Hand-over note, visit to a bank-maintenance contractor

They look after road embankments, dykes and flood banks. The steep parts are still cut by people with brushcutters, who slip. They want a remote-controlled tracked mower, so that nobody has to stand on the slope.

What it has to do:
- Cut 800 mm wide in rough grass, with hidden stones.
- Work on banks of 45 degrees: up, down and across. Travel at 3 km/h or more.
- Change cutting height from the handset, from 30 mm or lower to 130 mm or higher, and hold it on the slope.
- Obey the handset from 100 m away in clear view. If the radio drops out, the machine must stop driving and hold itself where it is. They also want an emergency stop on the machine.
- Cut for six hours a day where there is no mains. It must run for at least an hour of heavy cutting between stops, and a stop may take ten minutes.

What it has to fit:
- Their trailer bay: 1,350 mm long and 1,400 mm wide. It must also pass under guard rails and branches at 750 mm.
- The trailer's payload leaves 310 kg for the machine, ready to work.
- Their depot has 24 V chargers, and these should top up whatever is on board.

It lives outdoors, in rain, dust and clippings, and is worked by seasonal crews.

We expect 300 a year. Our shop is a sheet-metal and welding shop with a small turning section. We can make welding jigs, but there will be no moulds or dedicated press dies for this product. Castings come from an outside foundry.

# The design

**What a 45 degree bank asks**

I size everything for 280 kg. Straight up the bank, gravity pulls back with 280 × 9.81 × sin 45 = 1,940 N, or 970 N a track. A sprocket whose pull acts at about 113 mm needs 110 N m for that, and about 120 N m with rolling drag. Across the bank the same 1,940 N acts sideways, and I let one track take all of it. Grip needs a friction coefficient of tan 45 = 1, so the tracks need deep cleats. Only a trial on wet grass will settle that. Handbooks give tracks only about 0.7 on wet loam, so a winch roped to the crest must keep the machine from sliding. Its place is still open: it has to fit the trailer bay and hold across the bank too.

**Where the cutter goes**

A deck ahead of the tracks would cut untrodden grass, but about 1,090 mm of track plus 870 mm of deck is far over the 1,350 mm bay. I hang the deck between the tracks. It is 868 mm wide, with 5 mm a side to the ribs on the side plates, and two 160 mm tracks bring the width to 1,250 mm. The price is 225 mm uncut on each side, so passes must overlap.

A low track with its sprocket at idler height would put the drive motors in the deck's space. I raise the sprockets to 306 mm, which makes each track a triangle. The motors point inward across the rear, with their undersides at 251 mm. The deck's top rises to 239 mm, and two rubber buffers at 240 mm stop it there.

**Power away from the mains**

An hour at 6.3 kW from lithium cells takes roughly 42 kg of pack at 150 Wh/kg, lifted out on a bank six times a day. Petrol wins. I buy a 452 cc vertical-shaft engine governed at 2,150 rpm for 6.3 kW.

With the engine on the frame, a belt to the cutter would have to follow 130 mm of height change. I bolt the engine to the deck and put the cutter on its crankshaft. The lift then carries about 84 kg, but the cutter needs no transmission. Only cables and the fuel hose follow the deck, in loops.

The engine's speed is thus the cutter's. 2,800 rpm would give 8.2 kW, but also blade tips at 0.4 × 293 = 117 m/s, and rotary mowers keep to 96.5. So the governor is set and sealed to hold the engine to 2,300 rpm even without load, which makes 0.4 × 240.9 = 96.3 m/s. That leaves little margin, so we measure this speed on every machine. Under load the engine falls to about 2,150 rpm, where 28 N m make 28 × 225 = 6.3 kW. Its maker must confirm that torque, and the cooling, at this speed.

A mechanical track drive would have to follow the deck too, so the tracks are electric. A belt turns a 2 kW generator at 2,150 × 155/88 = 3,790 rpm. At full output it takes about 2 / 0.8 = 2.5 kW and leaves the cutter 3.8 kW. Two 12 V, 32 Ah batteries in series give 24 V, which suits the depot's chargers. A full climb draws about 2 × 120 N m × 9 rad/s / 0.75 = 2.9 kW, so the batteries lend some 0.9 kW. Long climbs need easier stretches between them.

**Track drive and running gear**

Each 1,200 W motor turns 3,000 rpm through 35:1, which gives 86 rpm. Eleven links of 65 mm a turn make 3.7 km/h. The gearmotor is rated at 125 N m against the 120 needed, with 250 peak. That is thin for continuous climbing, and the driver then gives its full 60 A a side (1,440 W at 24 V), so the temperature of both is a test item. A spring brake of 12 N m holds 12 × 35 = 420 N m at the sprocket without power.

Peak pull is 250/0.113 = 2,200 N, acting 40 mm beyond the reducer's snout. The reducer's maker must confirm its bearings for that plus track tension.

Sprockets are ductile iron, sand cast with their teeth; only the hub is faced, bored and broached. Idlers and rollers are cast iron on paired 6204 bearings, with treads and seats turned. Idler axles slide in slots, set by an M10 rod. There is no suspension.

**Frame**

The side plates are 4 mm S235, welded to the outside of 40 × 30 × 2 rails. The side load bends them at the rail with 1,940 N × 0.33 m = 640 N m. Over 868 mm of beam, the bare plate has a section modulus of 868 × 4²/6 = 2,315 mm³ and would see 276 MPa, beyond its yield of 235. Three 40 × 12 ribs a side, taken with the plate, give 3 × 40 × 16²/6 = 5,120 mm³ and 125 MPa. That is well under yield, but the load comes back on every pass, so fatigue at the ribs' welds has to be worked out before release.

At 300 a year the frame is laser-cut plate, sawn tube and brake-bent sheet, welded in jigs and powder coated. Tapped and reamed holes are finished after cutting.

**Holding the cutting height**

The deck hangs from four cranks with 110 mm arms; 75 mm arms join each side's pair through a tie bar. A cross shaft at the front pivots would run into the engine's head, so each side has its own actuator, and a board keeps the two in step by their potentiometers. If that fails, the deck racks; whether cranks and hangers bear one actuator's 2,000 N peak is still to be calculated, and they must be stiffened if not.

The worst case is the lowest setting on a steep pitch: 84 × 9.81 × 110 / 52 / 2 = 870 N a side. A 150 N gas spring, on a longer lever of 64 mm, brings it below 700 N, against 1,500 N rated. The actuator pushes through a spring preloaded to 780 N, so the height holds on the slope and gives only to a knock. The actuator's screw is self-locking.

**Cutter and stones**

Fixed blades would pass every stone's blow to the crankshaft. I use two swinging blades, pivoted 235 mm out, which can fold right round. Each weighs about 0.49 kg with its centre at 304 mm, and pulls at most 0.49 × 0.304 × 241² = 8.7 kN. The journal's spigot takes this at 49 MPa over its 178 mm², so the bolt doesn't carry it. Blades and journals are hardened 42CrMo4.

Hinged flaps close front and rear. A toe bar, 15 mm ahead of the blade circle, keeps the front flaps out of it.

**Wiring, assembly and service**

The control box across the rear holds driver, contactor, fuses, relay board and the starter battery's charger. A fan blows in at one end and ten louvres let the air out. Their free area is only about 26 cm², so I don't count on the fan's full 87 m³/h. Motor and actuator cables leave through conduits, and gearmotors, actuators, generator, lamps and panel have keyed plugs.

The welded frame gets its wheels, gearmotors and sprockets, then the wired box. The deck comes in from below with engine, cutter and cranks fitted, and its crank bolts go in from outside. Lift gear, tracks, tank, batteries and hood follow. To change a gearmotor, the track, the sprocket and the lower rear panel come off.

**Against the brief**

- Cut 800 mm: met in width; rough grass is to be tested, above all on a full climb, with only 3.8 kW for the cutter.
- Cutting height: about 21 to 150 mm at the blade's edge as drawn. To be checked with the clutch-brake, which may lower the cutter by 150 − 130 = 20 mm at most. It may also add no more than (780 + 150 × 64/52) × 2 × 52/110 / 9.81 − 84 = 9 kg to the deck, or the lift needs stronger springs to hold the height on the slope.
- Speed: met on paper, 3.7 km/h.
- 45 degrees: met for the brake. With winch and clutch-brake the machine may reach 310 kg, and a track then needs 120 × 310 / 280 = 133 N m straight up, over the 125 rated, so the winch must pull on the climb too. Turning on the bank draws on the peak torque; that, grip, tipping and the heat of motors and driver are to be tested. Missed for grip on wet ground without the winch. The engine's lubrication at that angle needs its maker's word.
- Length: met, about 1,220 mm over the charging socket's cap with the deck at its lowest, where it swings furthest forward.
- Width 1,250 mm and height 664 mm: met, with the handset taken off the box.
- Mass: the pieces add up to about 279 kg, and fuel and oil add some 5 kg, still inside 310 without the winch and clutch-brake. My own aim of 255 is missed. To be weighed.
- An hour between stops: 5.5 l at about 2.9 l/h gives 1.9 h; to be tested. Six hours take 6 × 2.9 = 17 l, a full tank and three refills. A fill through the roof should fit in ten minutes.
- 24 V charging: met, by a socket on the panel. It suits the two traction batteries but not the small 12 V starter battery, so a 24-to-12 V charger feeds that one from the socket's line. At 2 A its 12 Ah take 12 / 2 = 6 h or a little more, which a night allows. The charger starts only at 26.5 V, so it doesn't drain the traction batteries at rest.
- Radio at 100 m: to be tested, with the aerial on top of the box.
- Lost signal: the contactor opens and the brakes close. On wet ground the winch must lock with them; to be tested.
- Emergency stop: fitted. It drops the drives and earths the ignition.
- Weather: louvres, seals and sealed plugs are to be tested in spray. Dust and clippings: not met, as the box's fan has only a finger guard. It needs a filter, and the box's cooling must be worked out with that in place.

Two weak spots remain. The cutter has neither clutch nor brake, so it turns whenever the engine runs and coasts after a stop. It needs an electric clutch-brake that halts it at every stop or lost signal; the height for this under the deck has to be worked out. The cutter's tips run at up to 96 m/s, which can still throw a stone far; thrown-stone and blade-impact tests must pass before anyone works near it.

**Open points**

These changes aren't in the model that follows yet:

- Winch and clutch-brake hold up its release. Their mass must fit the 26 kg left, and the winch's pull be sized for the climb.
- A filter for the control box's fan.

design.py (build123d, millimetres) builds the pieces and their assembly, and ends with product, the parts list, where each made piece names the folder of its shop programs. Its other words: bodies: what moves as one, the first standing still; joins: how the copies of a body hold; joints: a tree, each at 0 in the pose drawn; loops: pins that close a linkage; couples: gears, screws, belts and cables; rolls: how it runs on the floor; cables: drawn only; order: each copy with the way it comes from, and how far; show: about six seconds of the product at work; along: threaded on before the wire is fixed; yearly: how many are made in a year; spec: the ratings, loads, sizes and flows of such a product; drives: what moves each axis; tolerances: datums, sizes and fits that matter, by piece. Part 1 of 5:

FILE: design.py
"""Remote-controlled tracked slope mower, 800 mm cut. +x is the rear, -y the left side."""

import math

from build123d import *


# ---------------------------------------------------------------- stock
SKIN, SHEET, PLATE, THICK = 1.5, 2, 4, 8
TUBE_W, TUBE_H, TUBE_WALL, TUBE_R = 40, 30, 2, 3
HOOP, HOOP_WALL = 25, 1.5
CLEAR = {3: 3.4, 4: 4.5, 5: 5.5, 6: 6.6, 8: 9, 10: 11, 12: 13}

# ---------------------------------------------------------------- running gear
TRACK_Y, TRACK_W, TRACK_T, TREAD_H, TRACK_LINKS = 545, 160, 14, 14, 38
TRACK_BOW, TRACK_BOW_R = 9, 280  # the slack run behind the sprocket bows out
TRACK_PHASE = 24  # first guide lug, behind the front idler's axis
TRACK_SEAM_W, TRACK_SEAM_H = 2, 1  # the mould's line along the middle
GUIDE_H, GUIDE_GAP, GUIDE_W = 30, 40, 24
POCKET_L, POCKET_W, POCKET_H = 32, 24, 12  # drive pockets between the steel cores
IDLER_X, IDLER_R = 432.5, 85
ROLLER_R, ROLLER_PITCH = 70, 272
IDLER_Z, ROLLER_Z = (TREAD_H + TRACK_T + r for r in (IDLER_R, ROLLER_R))
SPROCKET_X, SPROCKET_Z, SPROCKET_R, SPROCKET_TEETH = 299, 306, 106, 11
SPROCKET_RIM_W, SPROCKET_RIM_T, SPROCKET_WEB, SPOKE_W, SPOKE_ANGLE = 30, 11, 10, 34, -30
SPROCKET_HUB_D, SPROCKET_HUB_L, TOOTH_H, TOOTH_W, TOOTH_ROOT, TOOTH_TIP = 58, 38, 10, 19, 22, 13
SPOKE_RIB_W, SPOKE_RIB_H = 10, 4
WHEEL_W, WHEEL_RIM, WHEEL_WEB, WHEEL_HUB_D, WHEEL_HUB_L = 34, 7, 6, 61, 54
BEARING_ID, BEARING_OD, BEARING_W, BEARING_RING = 20, 47, 14, 28.6  # ISO 15 size 6204
BEARING_GAP, BEARING_SEAT, WHEEL_SHOULDER_D = 14, BEARING_OD - 0.02, 40  # N7: the outer rings turn under load
BEARING_END = BEARING_GAP / 2 + BEARING_W
CIRCLIP_T, CIRCLIP_GROOVE_D, CIRCLIP_GROOVE_W = 1.75, 49.5, 1.85  # DIN 472, 47 mm
AXLE_D, AXLE_THREAD_L = 19.99, 24
SLEEVE_D, SLEEVE_BORE, SLEEVE_LEAD = 26, 20.3, 0.8
DRAFT, CAST_STOCK = 2, 2.5

# ---------------------------------------------------------------- chassis
SIDE_OUT = 455
SIDE_IN = SIDE_OUT - PLATE
RAIL_IN = SIDE_IN - TUBE_W
RAIL_Y = SIDE_IN - TUBE_W / 2
NOSE_X, TAIL_X, END_X = -522, 475, 556
RAIL_TOP, NOSE_Z, SIDE_BOTTOM = 360, 300, 140
RAIL_BOTTOM, RAIL_Z = RAIL_TOP - TUBE_H, RAIL_TOP - TUBE_H / 2
RAIL_FRONT, RAIL_END, REAR_RAIL_X = NOSE_X + TUBE_H, 224, 375
POST_X, POST_TOP = RAIL_END - TUBE_W / 2, 517
POST_Y, POST_IN = RAIL_IN - TUBE_H / 2, RAIL_IN - TUBE_H
STUB_Y = 445
PIVOT_SLEEVE_D, FOOT_SLEEVE_D, SLEEVE_PLAY, ACCESS_D = 20, 14, 0.1, 14  # welded in the tubes where bolts pass
BULKHEAD_PLAY, BULKHEAD_VENT = 0.4, 5  # welded flush into the rails' rear ends and the posts' feet, so that these keep their shape
PIVOT_HEAD_HOLE = 19  # the crank bolts' heads are sunk in the side plates, clear of the tracks
SIDE_RIB_X, SIDE_RIB_W, SIDE_RIB_T = (-263, 4, 200), 40, 12  # carry the tracks' side loads up into the rails
BUMPER_HOLES, BUMPER_Z = (-434, -342), 302
LUG_L, LUG_OUT, LUG_GAP = 109, 58, 38
BEAM_X, BEAM_HALF, BEAM_TOP_HALF = -6, 472, 434
BEAM_OUT, BEAM_TOP, BEAM_BOTTOM, BEAM_END_R = 597, 155, 76, 34
BEAM_INSIDE = 2 * (BEAM_OUT - PLATE - TRACK_Y)
FORK_PLAY = 0.5  # lets a wheel set slide into its coated fork, whose legs the axle bolts draw in
SLEEVE_L = (BEAM_INSIDE - FORK_PLAY) / 2 - BEARING_END
AXLE_L = BEAM_INSIDE - FORK_PLAY - 0.5
SLOT_FROM, SLOT_TO, WHEEL_SLOT_W, ROLLER_SLOT_L, IDLER_NOTCH = 381, 456, 44, 155, 305
BEAM_PAD_X, BEAM_PAD_L, BEAM_PAD_W = 296, 194, 28
TENSION_LUG_X, TENSION_OUT, TENSION_ROD_L, TENSION_H = 331, 16, 155, 30
CLIP_BACK, CLIP_REACH, CLIP_OUT = 16, 27, 27
GUSSET_W, TALL_GUSSET_X, TALL_GUSSET_H, SHORT_GUSSET_X, SHORT_GUSSET_H = 62, 4, 142, (-263, 315), 60
LOWER_PANEL_Z, VENT_Y, VENT_TOP, VENT_PITCH, VENT_W, VENT_BRIDGE = 198, (156, 436), 305, 16, 11, 58
LOWER_PANEL_FLANGE, LOWER_PANEL_BOLTS = 34, [(456, 222), (456, 314)]  # comes off to change a gearmotor

# Track gearmotor: brushless motor, brake and planetary reducer
DRIVE_D, REDUCER_L, MOTOR_L, BRAKE_D, BRAKE_L = 110, 100, 130, 105, 45
DRIVE_FACE, DRIVE_PCD, SNOUT_D, SNOUT_L, DRIVE_RATIO = SIDE_IN - THICK, 90, 62, 62, 35
SPLINES, SPLINE_BORE, SPLINE_D, SPLINE_W, DRIVE_SHOULDER = 6, 26, 32, 6, 36  # ISO 14 spline 6 x 26 x 32
SPLINE_SLOT = SPLINE_D + 0.2
END_WASHER_D, END_WASHER_T = 40, 6
MOTOR_SOCKET_Y, MOTOR_SOCKET_R = 270, 69

# ---------------------------------------------------------------- deck lift
PIVOT_X, PIVOT_PITCH, PIVOT_Z = -396, 420, RAIL_Z
LIFT_ARM, TIE_ARM, CRANK_ANGLE, CRANK_END_R = 110, 75, 86, 18
LIFT_ANGLE, LIFT_LOW, LIFT_HIGH = 11.5, -38, 35
PIN_D, PIN_L, PIN_HEAD_D, PIN_HEAD_T = 19.9, 14.5, 26, 4  # the bushes close by 0.05 as they are pressed in
PIN_SOCKET, PIN_SOCKET_H = 10, 4  # a hexagon key holds the pin while its bolt is tightened
BUSH_BORE, BUSH_SEAT, BUSH_PRESS, BUSH_FLANGE_D, BUSH_FLANGE_T = 20, 24, 0.05, 29, 6
PIN_PLAY = (PIN_L - THICK - BUSH_FLANGE_T) / 2
CRANK_OUT = RAIL_IN - PIN_PLAY - BUSH_FLANGE_T
CRANK_IN = CRANK_OUT - THICK
HANGER_OUT = CRANK_OUT + PIN_PLAY - PIN_L
HANGER_BASE, HANGER_WINDOW = 210, 110  # each foot reaches over a deck rib
TIE_END, TIE_END_R, TIE_BELOW, TIE_ABOVE, TIE_FLANGE = 20, 16, 13, 26, 37
STRUT_HOLE, STRUT_LUG_X, STRUT_LUG_H = (86, 7), -75, 12
STRUT_D, STRUT_ROD_D, STRUT_BODY_L, STRUT_EYE_W = 18, 8, 150, 19
TRUNNION_ALONG, TRUNNION_UP, TRUNNION_D, TRUNNION_L, TRUNNION_BORE, CHEEK_W = 255, 69, 22, 36, 13.5, 44
ACTUATOR_PIN_X, ACTUATOR_STROKE, ACTUATOR_TANG = 160, 90, 21
ACTUATOR_BODY_L, ACTUATOR_ROD_D, ACTUATOR_ROD_L, ACTUATOR_SOCKET = 151, 20, 143, (-6, 40)
# Both springs are preloaded against the push rod's collar, so the trunnion stays put until a knock overcomes one of them.
# Wire, outside diameter, active coils, free length, fitted length
MAIN_SPRING = (4, 20, 9, 64, 53)  # 780 N, against the deck's 700 N on a 45 degree slope
RETURN_SPRING = (2.5, 18, 6, 42, 34)  # 140 N
SEAT_T, COLLAR_D, COLLAR_L, TOMMY_D = 2, 13, TRUNNION_D, 4  # the collar lies in the trunnion
PUSH_ROD_D, PUSH_ROD_IN, PUSH_ROD_OUT, PUSH_ROD_THREAD = 10, 20, 16, 22
MAIN_STACK, RETURN_STACK = (spring[-1] + 2 * SEAT_T for spring in (MAIN_SPRING, RETURN_SPRING))
BUFFER_Y, BUFFER_D, BUFFER_H, BUFFER_STUD, BUFFER_POST_D, BUFFER_POST_L = 180, 30, 20, 20, 20, 70  # the deck's upper stops


def polar(r, angle, at=(0, 0)):
    return at[0] + r * math.cos(math.radians(angle)), at[1] + r * math.sin(math.radians(angle))


def tie_point(angle=LIFT_ANGLE, along=0, up=0):
    """A point of the tie bar, from its front pin, with the lift arms at that angle."""
    return polar(TIE_ARM, angle + CRANK_ANGLE, (PIVOT_X + along, PIVOT_Z + up))


PIVOTS = [(PIVOT_X + k * PIVOT_PITCH, PIVOT_Z) for k in (0, 1)]
HANGER_PINS = [polar(LIFT_ARM, LIFT_ANGLE, p) for p in PIVOTS]
TIE_PINS = [tie_point(along=k * PIVOT_PITCH) for k in (0, 1)]
TRUNNION = tie_point(LIFT_ANGLE, TRUNNION_ALONG, TRUNNION_UP)
ACTUATOR_PIN = (ACTUATOR_PIN_X, TRUNNION[1])
ROD_END_X = TRUNNION[0] + COLLAR_L / 2 + MAIN_STACK
STRUT_TOP, STRUT_FOOT = tie_point(LIFT_ANGLE, *STRUT_HOLE), (STRUT_LUG_X, RAIL_TOP + STRUT_LUG_H)
STRUT_Y = RAIL_IN + PLATE + 10

# ---------------------------------------------------------------- deck and cutter
DECK_T, DECK_HALF, DECK_FRONT, DECK_REAR, DECK_TOP, DECK_SKIRT, DECK_LIP = 2.5, 434, -595, 462, 198, 96, 38
DECK_UNDER, DECK_INSIDE = DECK_TOP - DECK_T, DECK_HALF - DECK_T
DECK_RIB_X, DECK_RIB_BEVEL = (-288, 215), 5  # welded to the skirts, with ends that lean clear of the deck's bends
DECK_RIB_HALF = DECK_INSIDE - TUBE_H / 2 * math.tan(math.radians(DECK_RIB_BEVEL))
FLAP_X, FLAP_Z, FLAP_ROD_D, FLAP_ROD_HALF, FLAP_THREAD_L = (-574, 450), 183, 10, DECK_INSIDE - 0.1, 15
FLAPS, FLAP_PITCH, FLAP_W, FLAP_KNUCKLE, FLAP_DROP, FLAP_BORE, FLAP_CURL = 11, 78.4, 74, 77, 81, 11, 270
# A fixed toe bar closes the front down to the skirts and stops the flaps short of the blades; two forks carry it and the front rod
TOE_BAR_X, TOE_BAR_Z, FORK_NOSE, FORK_HEEL, FLAP_GAP = -547.5, 116.5, -591, -470, 0.5
FRONT_FLAP_PITCH = FLAP_KNUCKLE + FLAP_GAP
FORK_Y = (3 * FRONT_FLAP_PITCH + FLAP_GAP) / 2
ENGINE_X, ENGINE_Z, ENGINE_BOLTS, ENGINE_OPENING = -120, DECK_TOP + PLATE, 180, 110  # four M10 on a 254 circle
ENGINE_SEAT_FRONT, ENGINE_SEAT_RIM = DECK_RIB_X[0] - TUBE_W / 2, 24  # the seat reaches over the front rib, and is welded all round
CRANKSHAFT_D, CRANK_KEY, CRANK_KEY_L, CRANK_SHOULDER, CRANK_OUT_L = 25.4, (6.35, 6.35, 3.2), 56, 15, 83  # 1 inch shaft, 1/4 inch key
GENERATOR_X, GENERATOR_D, GENERATOR_H, GENERATOR_BOLTS, GENERATOR_SLIDE = 106, 116, 150, (84, 124), 32
GENERATOR_SHAFT, GENERATOR_KEY, GENERATOR_KEY_L, GENERATOR_OPENING = 17, (5, 5, 3), 20, 50
GENERATOR_BASE_T, GENERATOR_RIM, NUT_STRIP_W, BELT_LUG_X, BELT_BOLT_IN = 16, 12, 20, 190, 36  # a bolt in the lug tightens the belt
ENGINE_PULLEY_D, GENERATOR_PULLEY_D, PULLEY_L = 155, 88, 26
BELT_W, BELT_H, BELT_ANGLE, GROOVE_H = 13, 8, 36, 12  # ISO 4184 section A
PULLEY_Z = ENGINE_Z - CRANK_SHOULDER - PULLEY_L
GUARD_HALF, GUARD_Z, GUARD_FLANGE, GUARD_LIP, GUARD_HOLE = 108, 146, 30, 22, 56  # keeps clippings and stones off the belt
GUARD_X, GUARD_BOLTS = (-260, 187), [(x, y) for x in (-235, 162) for y in (-126, 126)]
HUB_D, HUB_L, HUB_FLANGE_D, HUB_FLANGE_T, HUB_BOLTS = 44, 38, 90, 12, 68
HOLDER_W = 76  # the crankshaft's end centres the holder in its bored hole
CENTRE_WASHER_D, CENTRE_SPIGOT_D, CENTRE_SPIGOT_H = 44, 25, 3
CUT_WIDTH, BLADE_PIVOT, BLADE_W, BLADE_T, BLADE_PLAY = 800, 235, 70, 5, 0.4  # each blade folds back from a stone, right round
JOURNAL_D, JOURNAL_SEAT, JOURNAL_FLANGE_D, JOURNAL_SPIGOT_H = 24, 20, 38, 7
BLADE_EDGE, BLADE_BEVEL, BLADE_LAND = 120, 25, 0.5
HUB_Z = PULLEY_Z - HUB_L
HOLDER_Z = HUB_Z - THICK
CUT_HEIGHT = HOLDER_Z - BLADE_PLAY - BLADE_T

# ---------------------------------------------------------------- hood
HOOP_IN, HOOP_R, HOOD_TOP = 440, 80, 664
HOOD_FRONT, HOOD_REAR, KNEE_X, CROWN_X, FRONT_SLOPE, REAR_SLOPE = -512, 555, -242, 275, 21, 15
FOOT_TOP = RAIL_TOP + PLATE
HOOP_Z = HOOD_TOP - HOOP / 2
HOOP_PATH = [
    (HOOD_FRONT + HOOP / 2, FOOT_TOP),
    (HOOD_FRONT + HOOP / 2, HOOP_Z - (KNEE_X - HOOD_FRONT - HOOP / 2) * math.tan(math.radians(FRONT_SLOPE))),
    (KNEE_X, HOOP_Z),
    (CROWN_X, HOOP_Z),
    (HOOD_REAR - HOOP / 2, HOOP_Z - (HOOD_REAR - HOOP / 2 - CROWN_X) * math.tan(math.radians(REAR_SLOPE))),
    (HOOD_REAR - HOOP / 2, FOOT_TOP),
]
ROOF_END, ROOF_START_ANGLE, HOOD_TUBE_X = 266, 24, (-205, 252)
ROOF_SLOT_FROM, ROOF_SLOT_PITCH, ROOF_SLOT_W, ROOF_SLOT_HALF = 82, 24, 12, 265
GRILLE_TOP, GRILLE_SLOTS, GRILLE_PITCH, GRILLE_SLOT_W, GRILLE_SLOT_Z = 524, 33, 15, 7, (393, 507)
LAMP_X, LAMP_Y, LAMP_Z, LAMP_D, LAMP_FOOT_X = -503, 320, 457, 94, -471
FRONT_FOOT_BOLT, REAR_FOOT_BOLT = (-478, 478), (500, 451)  # driven from above beside the hoop, and from below
EYE_X, EYE_SLOPE_X, EYE_Z, EYE_REACH, EYE_HOLE, EYE_SLOT, PLUG_X = (130, -15, -215), (-275, -425), (480, 415), 10, 8, 5, -62
CABLE_GUIDE_Y, CABLE_GUIDE_REACH, CABLE_GUIDE_HOLE = (-260, 137), 20, 22  # grip the two cables that go to the deck

# ---------------------------------------------------------------- tank and batteries
TANK_X, TANK_L, TANK_W, TANK_SEAM, TANK_UP, TANK_DOWN = 168, 202, 320, 543, 66, 66
TANK_BOTTOM, TANK_BOLTS_X, TANK_BOLT_Y = TANK_SEAM - TANK_DOWN, (2 * TANK_X - POST_X, POST_X), 174  # bolted through its seam to two posts
FILLER_OPENING = 140  # cap and outlet lie in the tank's middle, for slopes to either side
FILTER_AT, TAIL_D, TAIL_L, BARB_D, HOSE_D, HOSE_R = (88, -128, 396), 8, 16, 8.6, 13, 35
TAP_H, TAP_W, TAP_THREAD = 26, 22, 14
BATTERY_X, BATTERY_SIZE, BATTERY_PLAY, TRAY_HALF, TRAY_W, TRAY_LIP, ARM_Y = 354, (77, 267, 170), 2, 320, 89, 10, 90  # case 6-EVF-32
TRAY_Z = RAIL_TOP + TUBE_H
BATTERY_BAR_X, BATTERY_ROD_Y, BAR_W, BAR_FLANGE = 335, 278, 24, 20
TERMINAL_D, TERMINAL_H, TERMINAL_SNOUT, LEAD_D, LEAD_Z = 24, 12, 22, 8, 5
STARTER_X, STARTER_Y, STARTER_SIZE, STARTER_TRAY_Z, STARTER_TRAY_L, STARTER_TRAY_W, STARTER_ROD = 92, 314, (150, 84, 145), 280, 184, 93, 78.5

# ---------------------------------------------------------------- control box
BOX_X, BOX_HALF, BOX_TOP = 400, 435, 602
BOX_Z, BOX_IN, BOX_WALL = (RAIL_TOP + BOX_TOP) / 2, BOX_HALF - SKIN, BOX_X + SKIN
BOX_INSIDE_H = BOX_TOP - RAIL_TOP - 2 * SKIN
BOX_BOLT_X, BOX_BOLT_Y = TAIL_X - TUBE_W / 2, (-370, -130, 130, 370)
PANEL_X, PANEL_W, PANEL_H, PANEL_SCREWS = 540, 814, 186, (340, 158)
LEDGE_W, LEDGE_EAR, GASKET_W, GASKET_T, GASKET_SQUEEZED = 12, 9, 8, 3, 2  # the panel's seat and foam seal
OPENING_W, OPENING_H = 2 * (BOX_IN - HOOP), BOX_INSIDE_H - 2 * HOOP
LEDGE_X = PANEL_X - SKIN - GASKET_SQUEEZED - PLATE
LOUVRE_Y, LOUVRE_Z, LOUVRE_ROWS, LOUVRE_PITCH, LOUVRE = (-194, -77), 480, 5, 21.5, (82, 11, 5)
STOP_AT, ROCKER_AT, METER_AT, BUTTON_AT, SOCKET_AT = (74, 518), (178, 517), (304, 517), (168, 445), (288, 445)
STOP_HOLE, ROCKER_CUT, METER_CUT, BUTTON_HOLE, SOCKET_HOLE = 22.3, (22, 30), (56, 28), 22.3, 28.3
FAN_X, FAN_Z = 469, 480
GLAND_D, GLAND_BORE, GLAND_L, TWIN_PITCH = 25, 17, 20, 9.2
HARNESS_D, GENERATOR_CABLE_D, MOTOR_CABLE_D = 11, 17, 16  # the last two have phases of 10 mm2
CONDUIT_D, CONDUIT_ROOT, CONDUIT_PITCH, CONDUIT_R, CONDUIT_IN, CONDUIT_CLAW = 22, 19.5, 5, 48, 8, 0.5
GLANDS = [(-398, 564), (-398, 483), (398, 564), (398, 483), (0, 582), (-345, 582), (345, 582)]
AERIAL_AT, AERIAL_D, AERIAL_H, AERIAL_STUD = (430, 200), 46, 15, 12  # on the box's top, clear of the roof
DRAINS, DRAIN_D = [(505, -250), (505, 250)], 6
MOUNT_X, MOUNT_T, MOUNT_W, MOUNT_H = BOX_X + 10, PLATE, 760, 132  # equipment plate
MOUNT_FACE = MOUNT_X + MOUNT_T
MOUNT_SCREWS = [(y, z) for y in (-372, -30, 372) for z in (-56, 56)]
# Bought electrics: y, case (y, z, depth) and the pitch of the fixing holes (y, z)
UNITS = {
    "Motor driver": (-262, (190, 100, 52), (160, 114)),
    "Charge regulator": (-97, (96, 96, 40), (0, 110)),
    "Regulator fuse": (-31, (24, 60, 30), (0, 74)),
    "Contactor": (182, (54, 70, 60), (0, 86)),
    "Breaker": (258, (56, 78, 46), (0, 94)),
    "Receiver": (328, (32, 48, 16), (0, 64)),
    "Starter charger": (361, (28, 66, 32), (0, 78)),
}
UNIT_FLANGE = 3
BOARD_Y, BOARD_W, BOARD_H, BOARD_T, BOARD_POST = 62, 150, 100, 1.6, 10
BOARD_HOLES = [(y, z) for y in (-70, 70) for z in (-45, 45)] + [(0, -45), (0, 45)]
BOARD_X, TERMINAL_PITCH, HEADER_H = MOUNT_X + BOARD_POST, 5.08, 12
BOARD_PLUGS = {"left lift": (-50, -43), "right lift": (-21, -43), "engine": (20, -43), "lamps": (42, -43), "supply": (59, -43),
    "panel": (-42, 43), "receiver": (14, 43), "fan": (28, 43), "charger": (40, 43), "contactor": (52, 43)}
HANDSET_AT = (478, 55)
# Keyed plugs: diameter, length, thread of the locking ring
MOTOR_PLUG, ENGINE_PLUG, ACTUATOR_PLUG, PLUG_IN = (26, 50, 22), (22, 36, 16), (15, 26, 12), 6
GENERATOR_PLUG, GENERATOR_PLUG_X, PLUG_EAR, PLUG_EAR_T, PLUG_TAB_W = (34, 80), 288, (22, 74), 6, 20  # its ear is screwed to a tab
PANEL_PLUG_AT = (518, -8, 481)

# Standard fasteners. Across flats, bolt head, nut, lock nut; washer bore, outside, thickness; button head
HEX = {4: (7, 2.8, 3.2, 5), 6: (10, 4, 5.2, 7), 8: (13, 5.3, 6.8, 9.2), 10: (16, 6.4, 8.4, 11.4), 12: (18, 7.5, 10.8, 14.4)}
WASHER = {8: (8.4, 16, 1.6), 10: (10.5, 20, 2), 12: (13, 24, 2.5)}
LARGE_WASHER, SMALL_PENNY, THIN_NUT_H = (13, 37, 3), (6.4, 18, 1.6), 3
BUTTON = {3: (5.7, 1.65, 2), 4: (7.6, 2.2, 2.5), 5: (9.5, 2.75, 3), 10: (17.5, 5.5, 6)}
SUNK_HEAD_D = 26.9  # ISO 10642, M12
STANDOFF_D, CLINCH_HOLE = {3: 4.2, 4: 7.1, 5: 7.1}, 8.7

UP = (Align.CENTER, Align.CENTER, Align.MIN)
DOWN = (Align.CENTER, Align.CENTER, Align.MAX)


# ================================================================ sketches that several pieces share
def rounded(points, radii):
    """A polygon with some of its corners rounded: radii maps a corner's index to its radius."""
    with BuildSketch(mode=Mode.PRIVATE) as sketch:
        Polygon(*points, align=None)
        for index, r in radii.items():
            fillet(sketch.vertices().sort_by_distance((*points[index], 0))[0], r)
    face = sketch.sketch.face()
    return face if face.normal_at().Z > 0 else -face


def folded(points, t, r):
    """The section of a sheet of thickness t that follows points, bent at the inner radius r."""
    p = [Vector(*q) for q in points]
    ways = [(b - a).normalized() for a, b in zip(p, p[1:])]
    pairs = list(zip(ways[:1] + ways, ways + ways[-1:]))
    mitres = [Vector(-(a + b).Y, (a + b).X) * (t / 2 / (1 + a.dot(b))) for a, b in pairs]
    outline = [q + m for q, m in zip(p, mitres)] + [q - m for q, m in zip(p, mitres)][::-1]
    radii = {}
    for k, (a, b) in enumerate(pairs[1:-1], 1):
        radii[k], radii[len(outline) - 1 - k] = (r, r + t) if a.cross(b).Z > 0 else (r + t, r)
    return rounded([(q.X, q.Y) for q in outline], radii)


def tangent_angles(wheels):
    """For wheels (x, y, r) in anticlockwise order: the outward normal of the run that leaves each one."""
    return [math.degrees(math.atan2(b[1] - a[1], b[0] - a[0]) - math.acos((a[2] - b[2]) / math.dist(a[:2], b[:2])))
        for a, b in zip(wheels, wheels[1:] + wheels[:1])]


def wrap(wheels, grow=0):
    """The outline of a band round wheels (x, y, r)."""
    normals = tangent_angles(wheels)
    with BuildSketch(mode=Mode.PRIVATE) as sketch:
        with BuildLine():
            for k, (x, y, r) in enumerate(wheels):
                nx, ny, nr = wheels[(k + 1) % len(wheels)]
                turn = (normals[k] - normals[k - 1]) % 360
                ThreePointArc(*[polar(r + grow, normals[k - 1] + part * turn, (x, y)) for part in (0, 0.5, 1)])
                Line(polar(r + grow, normals[k], (x, y)), polar(nr + grow, normals[k], (nx, ny)))
        make_face()
    return sketch.sketch.face()


def turned(points, radii=None):
    """A half section (r, z), stood up to be revolved about z."""
    return Plane.XZ * rounded(points, radii or {})


def tube_section(w, h, wall):
    with BuildSketch(mode=Mode.PRIVATE) as sketch:
        RectangleRounded(w, h, TUBE_R)
        RectangleRounded(w - 2 * wall, h - 2 * wall, TUBE_R - wall, mode=Mode.SUBTRACT)
    return sketch.sketch.face()


def keyway_top(shaft, key):
    """From the axis to the floor of a hub's keyway."""
    return shaft / 2 - key[2] + key[1] + 0.3


# ================================================================ chassis
def tube(length, w=TUBE_W, h=TUBE_H, wall=TUBE_WALL, across=(), down=(), under=(), bevel=0):
    """Rectangular tube along x from 0. across: holes (x, d) along y; down: holes (x, y, d) along z; under: in the lower wall only.

    bevel: both ends lean in at the top by this angle."""
    lean = h / 2 * math.tan(math.radians(bevel))
    with BuildPart() as part:
        extrude(Plane.YZ.offset(-lean) * tube_section(w, h, wall), amount=length + 2 * lean, dir=(1, 0, 0))
        if bevel:
            with BuildSketch(Plane.XZ), Locations((length / 2, 0)):
                Trapezoid(length + 2 * lean, h, 90 - bevel)
            extrude(amount=w, both=True, mode=Mode.INTERSECT)
        for x, d in across:
            with Locations((x, 0, 0)):
                Cylinder(d / 2, w, rotation=(90, 0, 0), mode=Mode.SUBTRACT)
        for x, y, d in down:
            with Locations((x, y, 0)):
                Cylinder(d / 2, h, mode=Mode.SUBTRACT)
        for x, y, d in under:
            with Locations((x, y, 0)):
                Cylinder(d / 2, h, align=DOWN, mode=Mode.SUBTRACT)
    return part.part


TUBES = {
    "rail": dict(length=RAIL_END - RAIL_FRONT, across=[(x - RAIL_FRONT, PIVOT_SLEEVE_D + SLEEVE_PLAY) for x, z in PIVOTS]),
    "rear_rail": dict(length=TAIL_X - REAR_RAIL_X),
    "stub": dict(length=END_X - PLATE - TAIL_X, down=[(REAR_FOOT_BOLT[0] - TAIL_X, STUB_Y - REAR_FOOT_BOLT[1], FOOT_SLEEVE_D + SLEEVE_PLAY)]),
    "front_tube": dict(length=2 * SIDE_IN, w=TUBE_H, h=RAIL_TOP - NOSE_Z),
    "mid_tube": dict(length=2 * POST_IN),
    "box_tube": dict(length=2 * RAIL_IN, down=[(RAIL_IN + y, 0, CLEAR[6]) for y in BOX_BOLT_Y], under=[(RAIL_IN + y, 0, ACCESS_D) for y in BOX_BOLT_Y]),
    "post": dict(length=POST_TOP - RAIL_BOTTOM),
    "battery_arm": dict(length=BOX_X - 2 - RAIL_END + TUBE_W),
    "tank_post": dict(length=TANK_SEAM - THICK - RAIL_TOP, w=HOOP, h=HOOP, wall=HOOP_WALL),
    "deck_rib": dict(length=2 * DECK_RIB_HALF, bevel=DECK_RIB_BEVEL),
    "toe_bar": dict(length=2 * DECK_INSIDE, w=HOOP, h=HOOP, wall=HOOP_WALL),
    "hood_tube": dict(length=2 * HOOP_IN, w=HOOP, h=HOOP, wall=HOOP_WALL),
    "frame_bar": dict(length=2 * BOX_IN, w=HOOP, h=HOOP, wall=HOOP_WALL),
    "frame_upright": dict(length=OPENING_H, w=HOOP, h=HOOP, wall=HOOP_WALL),
}


def make_rail():
    return tube(**TUBES["rail"])


def make_rear_rail():
    return tube(**TUBES["rear_rail"])


def make_stub():
    return tube(**TUBES["stub"])


def make_front_tube():
    return tube(**TUBES["front_tube"])


def make_mid_tube():
    return tube(**TUBES["mid_tube"])


def make_box_tube():
    return tube(**TUBES["box_tube"])


def make_post():
    return tube(**TUBES["post"])


def make_battery_arm():
    return tube(**TUBES["battery_arm"])


def make_pivot_sleeve():
    return ring(CLEAR[10], PIVOT_SLEEVE_D, TUBE_W)


def make_foot_sleeve():
    return ring(CLEAR[8], FOOT_SLEEVE_D, TUBE_H)


def make_side_rib():
    with BuildPart() as part:
        Box(SIDE_RIB_W, SIDE_RIB_T, RAIL_BOTTOM - SIDE_BOTTOM, align=UP)
    return part.part


def make_buffer_post():
    with BuildPart() as part:
        Cylinder(BUFFER_POST_D / 2, BUFFER_POST_L, align=DOWN)
        Hole(4, BUFFER_STUD + 3)  # M8
        Hole(3.4, BUFFER_STUD + 7)
    return part.part


def make_tube_cap():
    with BuildPart() as part:
        with BuildSketch():
            RectangleRounded(TUBE_W, TUBE_H, TUBE_R)
        extrude(amount=PLATE)
    return part.part


def make_tube_bulkhead():
    with BuildPart() as part:
        with BuildSketch():
            RectangleRounded(TUBE_W - 2 * TUBE_WALL - BULKHEAD_PLAY, TUBE_H - 2 * TUBE_WALL - BULKHEAD_PLAY, TUBE_R - TUBE_WALL)
            Circle(BULKHEAD_VENT / 2, mode=Mode.SUBTRACT)
        extrude(amount=PLATE)
    return part.part


def drive_holes():
    with BuildSketch(mode=Mode.PRIVATE) as sketch:
        with Locations((SPROCKET_X, SPROCKET_Z)):
            Circle(SNOUT_D / 2 + 0.3)
            with PolarLocations(DRIVE_PCD / 2, 4, 45):
                Circle(CLEAR[10] / 2)
    return sketch.sketch


def make_side_plate():
    hump = SPROCKET_Z + 72
    outline = [(NOSE_X, NOSE_Z), (-458, NOSE_Z), (-428, SIDE_BOTTOM), (430, SIDE_BOTTOM), (TAIL_X, 182), (TAIL_X, RAIL_TOP),
        (REAR_RAIL_X + 8, RAIL_TOP), (REAR_RAIL_X - 14, hump), (RAIL_END + 14, hump), (RAIL_END - 8, RAIL_TOP), (NOSE_X, RAIL_TOP)]
    with BuildPart() as part:
        with BuildSketch():
            add(rounded(outline, {1: 20, 2: 10, 3: 10, 4: 10, 6: 10, 7: 20, 8: 20, 9: 10}))
            with Locations(*PIVOTS):
                Circle(PIVOT_HEAD_HOLE / 2, mode=Mode.SUBTRACT)
            with Locations(*[(x, BUMPER_Z) for x in BUMPER_HOLES]):
                Circle(CLEAR[10] / 2, mode=Mode.SUBTRACT)
            with Locations(*LOWER_PANEL_BOLTS):
                Circle(CLEAR[6] / 2, mode=Mode.SUBTRACT)
            add(drive_holes(), mode=Mode.SUBTRACT)
        extrude(amount=PLATE)
    return part.part


def make_motor_pad():  # stiffens the side plate between the two rails
    with BuildPart() as part:
        with BuildSketch():
            with Locations(((RAIL_END + REAR_RAIL_X) / 2, SPROCKET_Z)):
                RectangleRounded(REAR_RAIL_X - RAIL_END, DRIVE_D + 14, 8)
            add(drive_holes(), mode=Mode.SUBTRACT)
        extrude(amount=THICK)
    return part.part


def make_front_lug():
    with BuildPart() as part:
        with BuildSketch():
            add(rounded([(0, 0), (LUG_L, 0), (LUG_L, 12), (14, LUG_OUT), (-6, LUG_OUT)], {2: 4, 3: 12, 4: 10}))
            with Locations((12, LUG_OUT - 22)):
                Circle(CLEAR[10] / 2, mode=Mode.SUBTRACT)
            with Locations((FRONT_FOOT_BOLT[0] - NOSE_X, FRONT_FOOT_BOLT[1] - SIDE_OUT)):
                Circle(CLEAR[8] / 2, mode=Mode.SUBTRACT)
        extrude(amount=PLATE)
    return part.part


def beam_leg(top):
    """One leg of a track beam, with round ends, the idlers' slots and the rollers' holes."""
    with BuildSketch(mode=Mode.PRIVATE) as sketch:
        with Locations((0, BEAM_BOTTOM + BEAM_END_R)):
            SlotOverall(2 * BEAM_HALF, 2 * BEAM_END_R)
        with Locations((0, BEAM_BOTTOM)):
            Rectangle(2 * BEAM_TOP_HALF, top - BEAM_BOTTOM, align=(Align.CENTER, Align.MIN))
        with Locations((0, IDLER_Z)), GridLocations(SLOT_FROM + SLOT_TO, 0, 2, 1):
            SlotCenterToCenter(SLOT_TO - SLOT_FROM, CLEAR[12], mode=Mode.SUBTRACT)
        with Locations((0, ROLLER_Z)), GridLocations(ROLLER_PITCH, 0, 2, 1):
            Circle(CLEAR[12] / 2, mode=Mode.SUBTRACT)
    return sketch.sketch.face()


def make_beam():
    y, z = BEAM_OUT - PLATE / 2, BEAM_TOP - PLATE / 2
    with BuildPart() as part:
        extrude(Plane.YZ * folded([(SIDE_OUT, z), (y, z), (y, BEAM_BOTTOM)], PLATE, PLATE), amount=BEAM_HALF, both=True)
        extrude(Plane.XZ * beam_leg(BEAM_TOP), amount=BEAM_OUT, dir=(0, 1, 0), mode=Mode.INTERSECT)
        with BuildSketch(Plane.XY.offset(BEAM_TOP)):
            with Locations((0, TRACK_Y)):
                with GridLocations(ROLLER_PITCH, 0, 2, 1):
                    SlotOverall(ROLLER_SLOT_L, WHEEL_SLOT_W)
                with GridLocations(2 * BEAM_HALF, 0, 2, 1):
                    SlotOverall(2 * (BEAM_HALF - IDLER_NOTCH), WHEEL_SLOT_W)
        extrude(amount=-PLATE, mode=Mode.SUBTRACT)
    return part.part


def make_beam_leg():
    with BuildPart() as part:
        extrude(beam_leg(BEAM_TOP - PLATE), amount=PLATE, dir=(0, 0, 1))
    return part.part


def make_beam_pad():
    with BuildPart() as part:
        with BuildSketch():
            RectangleRounded(BEAM_PAD_L, BEAM_PAD_W, 3)
        extrude(amount=THICK)
    return part.part


def gusset(h):
    with BuildPart() as part:
        with BuildSketch():
            with BuildLine():
                Polyline((8, h), (0, h), (0, 5), (5, 0), (GUSSET_W, 0), (GUSSET_W, 6))
                SagittaArc((GUSSET_W, 6), (8, h), h / 11)
            make_face()
        extrude(amount=PLATE, dir=(0, 0, 1))
    return part.part


def make_tall_gusset():
    return gusset(TALL_GUSSET_H)


def make_short_gusset():
    return gusset(SHORT_GUSSET_H)


def lug(w, reach, r, hole, t):
    """A lug that stands on its edge y = 0, with a hole at reach."""
    with BuildPart() as part:
        with BuildSketch():
            add(rounded([(-w / 2, 0), (w / 2, 0), (w / 2, reach + r), (-w / 2, reach + r)], {2: r - 1, 3: r - 1}))
            with Locations((0, reach)):
                Circle(hole / 2, mode=Mode.SUBTRACT)
        extrude(amount=t)
    return part.part


def make_tension_lug():
    return lug(TENSION_H, TENSION_OUT, 12, CLEAR[10], THICK)


def make_actuator_lug():
    return lug(28, POST_X - TUBE_W / 2 - ACTUATOR_PIN_X, 12, 8.3, PLATE)


def make_strut_lug():
    return lug(28, STRUT_LUG_H, 10, 6, PLATE)


def make_lamp_tab():
    return lug(40, LAMP_FOOT_X - RAIL_FRONT, 15, CLEAR[8], PLATE)


def make_lower_panel():
    length, middle = VENT_Y[1] - VENT_Y[0], sum(VENT_Y) / 2
    x, y = TAIL_X + SHEET / 2, SIDE_IN - SHEET / 2
    with BuildPart() as part:
        extrude(Plane.XY.offset(LOWER_PANEL_Z) * folded([(TAIL_X - LOWER_PANEL_FLANGE, -y), (x, -y), (x, y), (TAIL_X - LOWER_PANEL_FLANGE, y)], SHEET,
            SHEET), amount=RAIL_BOTTOM - LOWER_PANEL_Z - 1, dir=(0, 0, 1))
        with BuildSketch(Plane.YZ.offset(TAIL_X)):
            for row in range(5):
                with Locations((-middle, VENT_TOP - row * VENT_PITCH), (middle, VENT_TOP - row * VENT_PITCH)):
                    if row % 2:
                        with GridLocations((length + VENT_BRIDGE) / 2, 0, 2, 1):
                            SlotOverall((length - VENT_BRIDGE) / 2, VENT_W)
                    else:
                        SlotOverall(length, VENT_W if row < 4 else VENT_W - 4)
        extrude(amount=SHEET, mode=Mode.SUBTRACT)
        with Locations(*[(x, 0, z) for x, z in LOWER_PANEL_BOLTS]):
            Cylinder(CLINCH_HOLE / 2, 2 * SIDE_IN, rotation=(90, 0, 0), mode=Mode.SUBTRACT)
    return part.part


def make_tank_post():
    return tube(**TUBES["tank_post"])


def make_tank_strap():
    pitch = TANK_BOLTS_X[1] - TANK_BOLTS_X[0]
    with BuildPart() as part:
        with BuildSketch():
            RectangleRounded(pitch + HOOP, HOOP, TUBE_R)
            with GridLocations(pitch, 0, 2, 1):
                Circle(3, mode=Mode.SUBTRACT)  # M6
        extrude(amount=THICK)
    return part.part


def tray(length, w, lip, rods):
    """A channel along x, with holes (x, y) in its floor."""
    y = (w - SHEET) / 2
    with BuildPart() as part:
        extrude(Plane.YZ * folded([(-y, lip), (-y, SHEET / 2), (y, SHEET / 2), (y, lip)], SHEET, SHEET), amount=length / 2, both=True)
        with Locations(*rods):
            Cylinder(CLINCH_HOLE / 2, SHEET, align=UP, mode=Mode.SUBTRACT)
    return part.part


def make_battery_tray():
    return tray(2 * TRAY_HALF, TRAY_W, TRAY_LIP, [(s * BATTERY_ROD_Y, BATTERY_X - BATTERY_BAR_X) for s in (-1, 1)])


def make_tray_divider():
    with BuildPart() as part:
        Box(TRAY_W - 4 * SHEET, TRAY_LIP - SHEET, PLATE, align=(Align.CENTER, Align.MIN, Align.CENTER))
    return part.part


GUIDES = [Vector(POST_X, y, RAIL_TOP + CABLE_GUIDE_REACH) for y in CABLE_GUIDE_Y]
GENERATOR_RUN = [Vector(GENERATOR_PLUG_X, y, z) for y, z in (GLANDS[5], (GUIDES[0].Y, GUIDES[0].Z))]  # its cable's straight, with the plug in the middle
GENERATOR_WAY = (GENERATOR_RUN[1] - GENERATOR_RUN[0]).normalized()
GENERATOR_PLUG_ENDS = [(GENERATOR_RUN[0] + GENERATOR_RUN[1] + GENERATOR_WAY * k * GENERATOR_PLUG[1]) / 2 for k in (-1, 1)]
GENERATOR_PLUG_AT = Plane(GENERATOR_PLUG_ENDS[0], (1, 0, 0), GENERATOR_WAY).location
PLUG_TAB_X = BATTERY_X - TRAY_W / 2 - PLATE
PLUG_SCREW = (GENERATOR_PLUG_AT * Pos(PLUG_TAB_X - GENERATOR_PLUG_X - PLUG_EAR_T, *PLUG_EAR)).position


def make_plug_tab():
    return lug(PLUG_TAB_W, PLUG_SCREW.Z - TRAY_Z - 2 * SHEET, PLUG_TAB_W / 2, 5, PLATE)  # M5


def make_starter_tray():
    return tray(STARTER_TRAY_L, STARTER_TRAY_W, RAIL_TOP - STARTER_TRAY_Z - 4, [(s * STARTER_ROD, 0) for s in (-1, 1)])


def make_battery_bar():  # an angle over the batteries' front edge
    y = BATTERY_BAR_X - BATTERY_X + BATTERY_SIZE[0] / 2 + 1.5 * SHEET
    with BuildPart() as part:
        extrude(Plane.YZ * folded([(-BAR_W / 2, SHEET / 2), (y, SHEET / 2), (y, SHEET - BAR_FLANGE)], SHEET, SHEET),
            amount=BATTERY_ROD_Y + BAR_W / 2, both=True)
        with GridLocations(2 * BATTERY_ROD_Y, 0, 2, 1):
            Cylinder(CLEAR[6] / 2, SHEET, align=UP, mode=Mode.SUBTRACT)
    return part.part


def make_starter_bar():
    with BuildPart() as part:
        with BuildSketch():
            RectangleRounded(2 * STARTER_ROD + BAR_W - 4, BAR_W, 4)
            with GridLocations(2 * STARTER_ROD, 0, 2, 1):
                Circle(CLEAR[6] / 2, mode=Mode.SUBTRACT)
        extrude(amount=PLATE)
    return part.part


# ================================================================ running gear
TRACK_WHEELS = [(-IDLER_X, IDLER_Z, IDLER_R), (IDLER_X, IDLER_Z, IDLER_R), (SPROCKET_X, SPROCKET_Z, SPROCKET_R)]
BOW_CENTRE = polar((IDLER_R + SPROCKET_R) / 2 + TRACK_BOW - TRACK_BOW_R, tangent_angles(TRACK_WHEELS)[1],
    ((IDLER_X + SPROCKET_X) / 2, (IDLER_Z + SPROCKET_Z) / 2))
TRACK_WHEELS.insert(2, (*BOW_CENTRE, TRACK_BOW_R))


def track_runs():
    """The track's cord line as straights and arcs: length, wheel, normal at the start, degrees turned."""
    normals, runs = tangent_angles(TRACK_WHEELS), []
    for k, a in enumerate(TRACK_WHEELS):
        b, turn = TRACK_WHEELS[(k + 1) % 4], (normals[(k + 1) % 4] - normals[k]) % 360
        runs.append((math.dist(polar(a[2], normals[k], a), polar(b[2], normals[k], b)), a, normals[k], 0))
        runs.append((math.radians(turn) * (b[2] + TRACK_T / 2), b, normals[k], turn))
    return runs


TRACK_PITCH = sum(run[0] for run in track_runs()) / TRACK_LINKS


def track_station(link):
    """The point of the track's inner face at that link, its outward normal, and the wheel that it lies on."""
    s = (TRACK_PHASE + link * TRACK_PITCH) % (TRACK_LINKS * TRACK_PITCH)
    for length, wheel, normal, turn in track_runs():
        if s <= length:
            normal += turn * s / length
            return polar(0 if turn else s, normal + 90, polar(wheel[2], normal, wheel)), normal, wheel if turn else None
        s -= length


def track_plane(link):
    (x, z), normal, _ = track_station(link)
    nx, nz = polar(1, normal)
    return Plane((x, 0, z), (-nz, 0, nx), (nx, 0, nz))


TOOTH_ANGLE = next(normal for _, normal, wheel in (track_station(k + 0.5) for k in range(TRACK_LINKS)) if wheel == TRACK_WHEELS[-1])


def block(lower, z0, upper, z1):
    """A block with flat sloping flanks between two outlines whose edges are parallel."""
    a, b = [(*p, z0) for p in lower], [(*p, z1) for p in upper]
    flanks = [(a[k - 1], a[k], b[k], b[k - 1]) for k in range(len(a))]
    return Solid(Shell([Face(Wire.make_polygon(corners)) for corners in (a[::-1], b, *flanks)]))


def make_track():
    crest = [(-3, 10), (12, 10), (12, 74), (-3, 74), (-3, 46), (-21, 40), (-21, 26), (-3, 20)]  # a bar across, with a stem along the track
    root = [(-10, 3), (21, 3), (21, 79), (-10, 79), (-10, 51), (-28, 45), (-28, 21), (-10, 15)]
    cleat = block(root, TRACK_T - 4.5, crest, TRACK_T + TREAD_H)
    y = GUIDE_GAP / 2
    guide = block([(-8, y + 2), (8, y + 2), (8, y + GUIDE_W - 10), (-8, y + GUIDE_W - 10)], -GUIDE_H,
        [(-15, y), (15, y), (15, y + GUIDE_W), (-15, y + GUIDE_W)], 1)
    with BuildPart() as part:
        with BuildSketch(Plane.XZ):
            add(wrap(TRACK_WHEELS, TRACK_T))
            add(wrap(TRACK_WHEELS), mode=Mode.SUBTRACT)
        extrude(amount=TRACK_W / 2, both=True)
        with BuildSketch(Plane.XZ):
            add(wrap(TRACK_WHEELS, TRACK_T + TRACK_SEAM_H))
            add(wrap(TRACK_WHEELS, TRACK_T - TRACK_SEAM_H), mode=Mode.SUBTRACT)
        extrude(amount=TRACK_SEAM_W / 2, both=True)
        links = [(track_plane(k).location, track_plane(k + 0.5).location) for k in range(TRACK_LINKS)]
        with Locations(*[place for core, gap in links for place in (core, gap * Rot(0, 0, 180))]):
            add(cleat)  # two rows of cleats, staggered by half a pitch
        with Locations(*[core * Rot(0, 0, turn) for core, gap in links for turn in (0, 180)]):
            add(guide)
        with Locations(*[gap * Pos(0, 0, POCKET_H) for core, gap in links]):
            Box(POCKET_L, POCKET_W, POCKET_H + 4, align=DOWN, mode=Mode.SUBTRACT)
        Box(3 * IDLER_X, TRACK_W, TREAD_H, align=DOWN, mode=Mode.SUBTRACT)  # the cleats flatten on the ground
    return part.part


def lean(height):
    return height * math.tan(math.radians(DRAFT))


def wheel_casting(r, hub_d, hub_l, rim_w, rim_t, web):
    """Half section of a cast wheel, with draft each way from its middle."""
    half = [(r - lean(rim_w / 2), rim_w / 2), (r - rim_t + lean(rim_w / 2), rim_w / 2), (r - rim_t, web / 2), (hub_d / 2 + lean(hub_l / 2), web / 2),
        (hub_d / 2, hub_l / 2), (0, hub_l / 2)]
    return turned([(x, -z) for x, z in half[::-1]] + [(r, 0)] + half, {2: 4, 3: 4, 9: 4, 10: 4})


def wheel_bore():
    """The bore of a wheel: a shoulder, the seat of both bearings, the circlip's groove."""
    end, seat, groove = WHEEL_HUB_L / 2, BEARING_SEAT / 2, BEARING_END + 0.1
    return [(WHEEL_SHOULDER_D / 2, -end), (WHEEL_SHOULDER_D / 2, -BEARING_END), (seat, -BEARING_END), (seat, groove), (CIRCLIP_GROOVE_D / 2, groove),
        (CIRCLIP_GROOVE_D / 2, groove + CIRCLIP_GROOVE_W), (seat, groove + CIRCLIP_GROOVE_W), (seat, end - 1), (seat + 1, end)]


def wheel(r):
    with BuildPart() as part:
        revolve(wheel_casting(r + CAST_STOCK, WHEEL_HUB_D, WHEEL_HUB_L, WHEEL_W, WHEEL_RIM + CAST_STOCK, WHEEL_WEB), Axis.Z)
        Cylinder(r, WHEEL_HUB_L, mode=Mode.INTERSECT)  # the tread is turned
        revolve(turned([(0, -WHEEL_HUB_L / 2), *wheel_bore(), (0, WHEEL_HUB_L / 2)]), Axis.Z, mode=Mode.SUBTRACT)
    return part.part


def make_idler():
    return wheel(IDLER_R)


def make_roller():
    return wheel(ROLLER_R)


def sprocket_casting(hub_l):
    inner, outer = SPROCKET_HUB_D / 2 + 9, SPROCKET_R - SPROCKET_RIM_T - 7
    with BuildSketch(mode=Mode.PRIVATE) as windows:
        Circle(outer)
        Circle(inner, mode=Mode.SUBTRACT)
        with PolarLocations(0, 2, SPOKE_ANGLE - TOOTH_ANGLE, 180):
            Rectangle(2 * SPROCKET_R, SPOKE_W, mode=Mode.SUBTRACT)
        fillet(windows.vertices(), 9)
    with BuildSketch(mode=Mode.PRIVATE) as teeth:
        with PolarLocations(SPROCKET_R - 5, SPROCKET_TEETH):
            add(rounded([(0, -TOOTH_ROOT / 2 - 2), (TOOTH_H + 5, -TOOTH_TIP / 2), (TOOTH_H + 5, TOOTH_TIP / 2), (0, TOOTH_ROOT / 2 + 2)], {1: 3, 2: 3}))
    with BuildPart() as part:
        revolve(wheel_casting(SPROCKET_R, SPROCKET_HUB_D, hub_l, SPROCKET_RIM_W, SPROCKET_RIM_T, SPROCKET_WEB), Axis.Z)
        extrude(teeth.sketch, amount=TOOTH_W / 2, both=True, taper=DRAFT)
        fillet([edge for edge in part.edges(Select.NEW) if edge.length > 1 and all(abs(math.hypot(p.X, p.Y) - SPROCKET_R) < 1
            for p in (edge @ 0, edge @ 1))], 2)
        extrude(windows.sketch, amount=SPROCKET_WEB, both=True, taper=-DRAFT, mode=Mode.SUBTRACT)
        w, z = SPOKE_RIB_W / 2, SPROCKET_WEB / 2 - 0.1  # a rib on both faces of two opposite spokes, blended into the web
        half = [(w + 6, z), (w + 1.5, z), (w, z + SPOKE_RIB_H), (-w, z + SPOKE_RIB_H), (-w - 1.5, z), (-w - 6, z)]
        rib = rounded(half + [(-y, -z) for y, z in half], {k + side: 2.2 for k in (1, 2, 3, 4) for side in (0, len(half))})
        extrude(Rot(0, 0, SPOKE_ANGLE - TOOTH_ANGLE) * (Plane.YZ * rib), amount=SPROCKET_R - SPROCKET_RIM_T / 2, both=True)
    return part.part


def keyed_bore(shaft, key):
    with BuildSketch(mode=Mode.PRIVATE) as sketch:
        Circle(shaft / 2)
        Rectangle(keyway_top(shaft, key), key[0], align=(Align.MIN, Align.CENTER))
    return sketch.sketch

def bore_chamfers(d, z0, z1):
    """The lead-in at both mouths of a bore, as a half section."""
    return turned([(0, z0), (d / 2 + 0.8, z0), (d / 2 - 1, z0 + 1.8), (d / 2 - 1, z1 - 1.8), (d / 2 + 0.8, z1), (0, z1)])


def spline_slots():
    """The slots of a splined hub, joined inside its bore."""
    with BuildSketch(mode=Mode.PRIVATE) as sketch:
        with PolarLocations(0, SPLINES // 2, 0, 180):
            Rectangle(SPLINE_SLOT, SPLINE_W)
    return sketch.sketch


def make_sprocket():
    with BuildPart() as part:
        add(sprocket_casting(SPROCKET_HUB_L))
        Hole(SPLINE_BORE / 2)
        extrude(spline_slots(), amount=SPROCKET_HUB_L, both=True, mode=Mode.SUBTRACT)
        revolve(bore_chamfers(SPLINE_BORE, -SPROCKET_HUB_L / 2, SPROCKET_HUB_L / 2), Axis.Z, mode=Mode.SUBTRACT)
    return part.part


def make_end_washer():
    with BuildPart() as part:
        Cylinder(END_WASHER_D / 2, END_WASHER_T, align=UP)
        Hole(CLEAR[8] / 2)
    return part.part


def make_axle():
    with BuildPart() as part:
        Cylinder(AXLE_D / 2, AXLE_L)
        chamfer(part.edges().filter_by(GeomType.CIRCLE), 0.8)
        with Locations(*part.faces().filter_by(Axis.Z)):
            Hole(6, AXLE_THREAD_L)  # M12
            Hole(5.1, AXLE_THREAD_L + 6)
    return part.part


def ring(bore, d, length):
    with BuildPart() as part:
        Cylinder(d / 2, length, align=UP)
        Hole(bore / 2)
    return part.part


def make_axle_sleeve():
    with BuildPart() as part:
        Cylinder(SLEEVE_D / 2, SLEEVE_L, align=UP)
        chamfer(part.edges().sort_by(Axis.Z)[-1], SLEEVE_LEAD)
        Hole(SLEEVE_BORE / 2)
    return part.part


def make_bearing_spacer():
    return ring(SLEEVE_BORE, SLEEVE_D, BEARING_GAP)


def make_tension_clip():
    x = CLIP_REACH - PLATE / 2
    with BuildPart() as part:
        extrude(Plane.XZ * folded([(-CLIP_BACK, PLATE / 2), (x, PLATE / 2), (x, CLIP_OUT)], PLATE, PLATE), amount=TENSION_H / 2, both=True)
        Cylinder(CLEAR[12] / 2, PLATE, align=UP, mode=Mode.SUBTRACT)
        with Locations((x, 0, TENSION_OUT)):
            Cylinder(5, PLATE, rotation=(0, 90, 0), mode=Mode.SUBTRACT)  # M10
    return part.part


# ================================================================ deck lift
CRANK_HOLES = [(0, 0), (LIFT_ARM, 0), polar(TIE_ARM, CRANK_ANGLE)]


def make_crank():
    with BuildPart() as part:
        with BuildSketch():
            add(wrap([(x, y, CRANK_END_R) for x, y in CRANK_HOLES]))
            add(rounded([(17, 13), (LIFT_ARM - 40, 13), (19, TIE_ARM - 25)], {0: 6, 1: 4, 2: 4}), mode=Mode.SUBTRACT)
            with Locations(*CRANK_HOLES):
                Circle(BUSH_SEAT / 2, mode=Mode.SUBTRACT)
        extrude(amount=THICK)
    return part.part


def make_crank_bush():
    r, bore = (BUSH_SEAT + BUSH_PRESS) / 2, BUSH_BORE / 2
    with BuildPart() as part:
        revolve(turned([(bore, -BUSH_FLANGE_T), (BUSH_FLANGE_D / 2, -BUSH_FLANGE_T), (BUSH_FLANGE_D / 2, 0), (r, 0), (r, THICK - 0.5),
            (r - 0.5, THICK), (bore, THICK)]), Axis.Z)
    return part.part


def make_pivot_pin():
    r = PIN_D / 2
    with BuildPart() as part:
        revolve(turned([(5, -PIN_L), (r - 0.5, -PIN_L), (r, 0.5 - PIN_L), (r, 0), (PIN_HEAD_D / 2, 0), (PIN_HEAD_D / 2, PIN_HEAD_T),
            (5, PIN_HEAD_T)]), Axis.Z)  # tapped M10
        with BuildSketch(Plane.XY.offset(PIN_HEAD_T)):
            RegularPolygon(PIN_SOCKET / 2 + 0.05, 6, major_radius=False)
        extrude(amount=-PIN_SOCKET_H, mode=Mode.SUBTRACT)
    return part.part


def make_tie_bar():
    half, z = PIVOT_PITCH / 2, TIE_ABOVE - PLATE / 2
    with BuildPart() as part:
        extrude(Plane.YZ * folded([(PLATE / 2, -TIE_BELOW), (PLATE / 2, z), (PLATE - TIE_FLANGE, z)], PLATE, PLATE), amount=half + TIE_END, both=True)
        fillet(part.edges().filter_by(Axis.Y).group_by(Axis.Z)[0], TIE_END_R)
        with BuildSketch(Plane.XZ):
            with GridLocations(PIVOT_PITCH, 0, 2, 1):
                Circle(CLEAR[10] / 2)
            with Locations((0, STRUT_HOLE[1])), GridLocations(PIVOT_PITCH - 2 * STRUT_HOLE[0], 0, 2, 1):
                Circle(3)  # M6 at both ends, so that one bar serves both sides
        extrude(amount=-PLATE, mode=Mode.SUBTRACT)
    return part.part


def make_cheek():
    return lug(CHEEK_W, TRUNNION_UP - TIE_ABOVE, 18, TRUNNION_D + 0.4, PLATE)
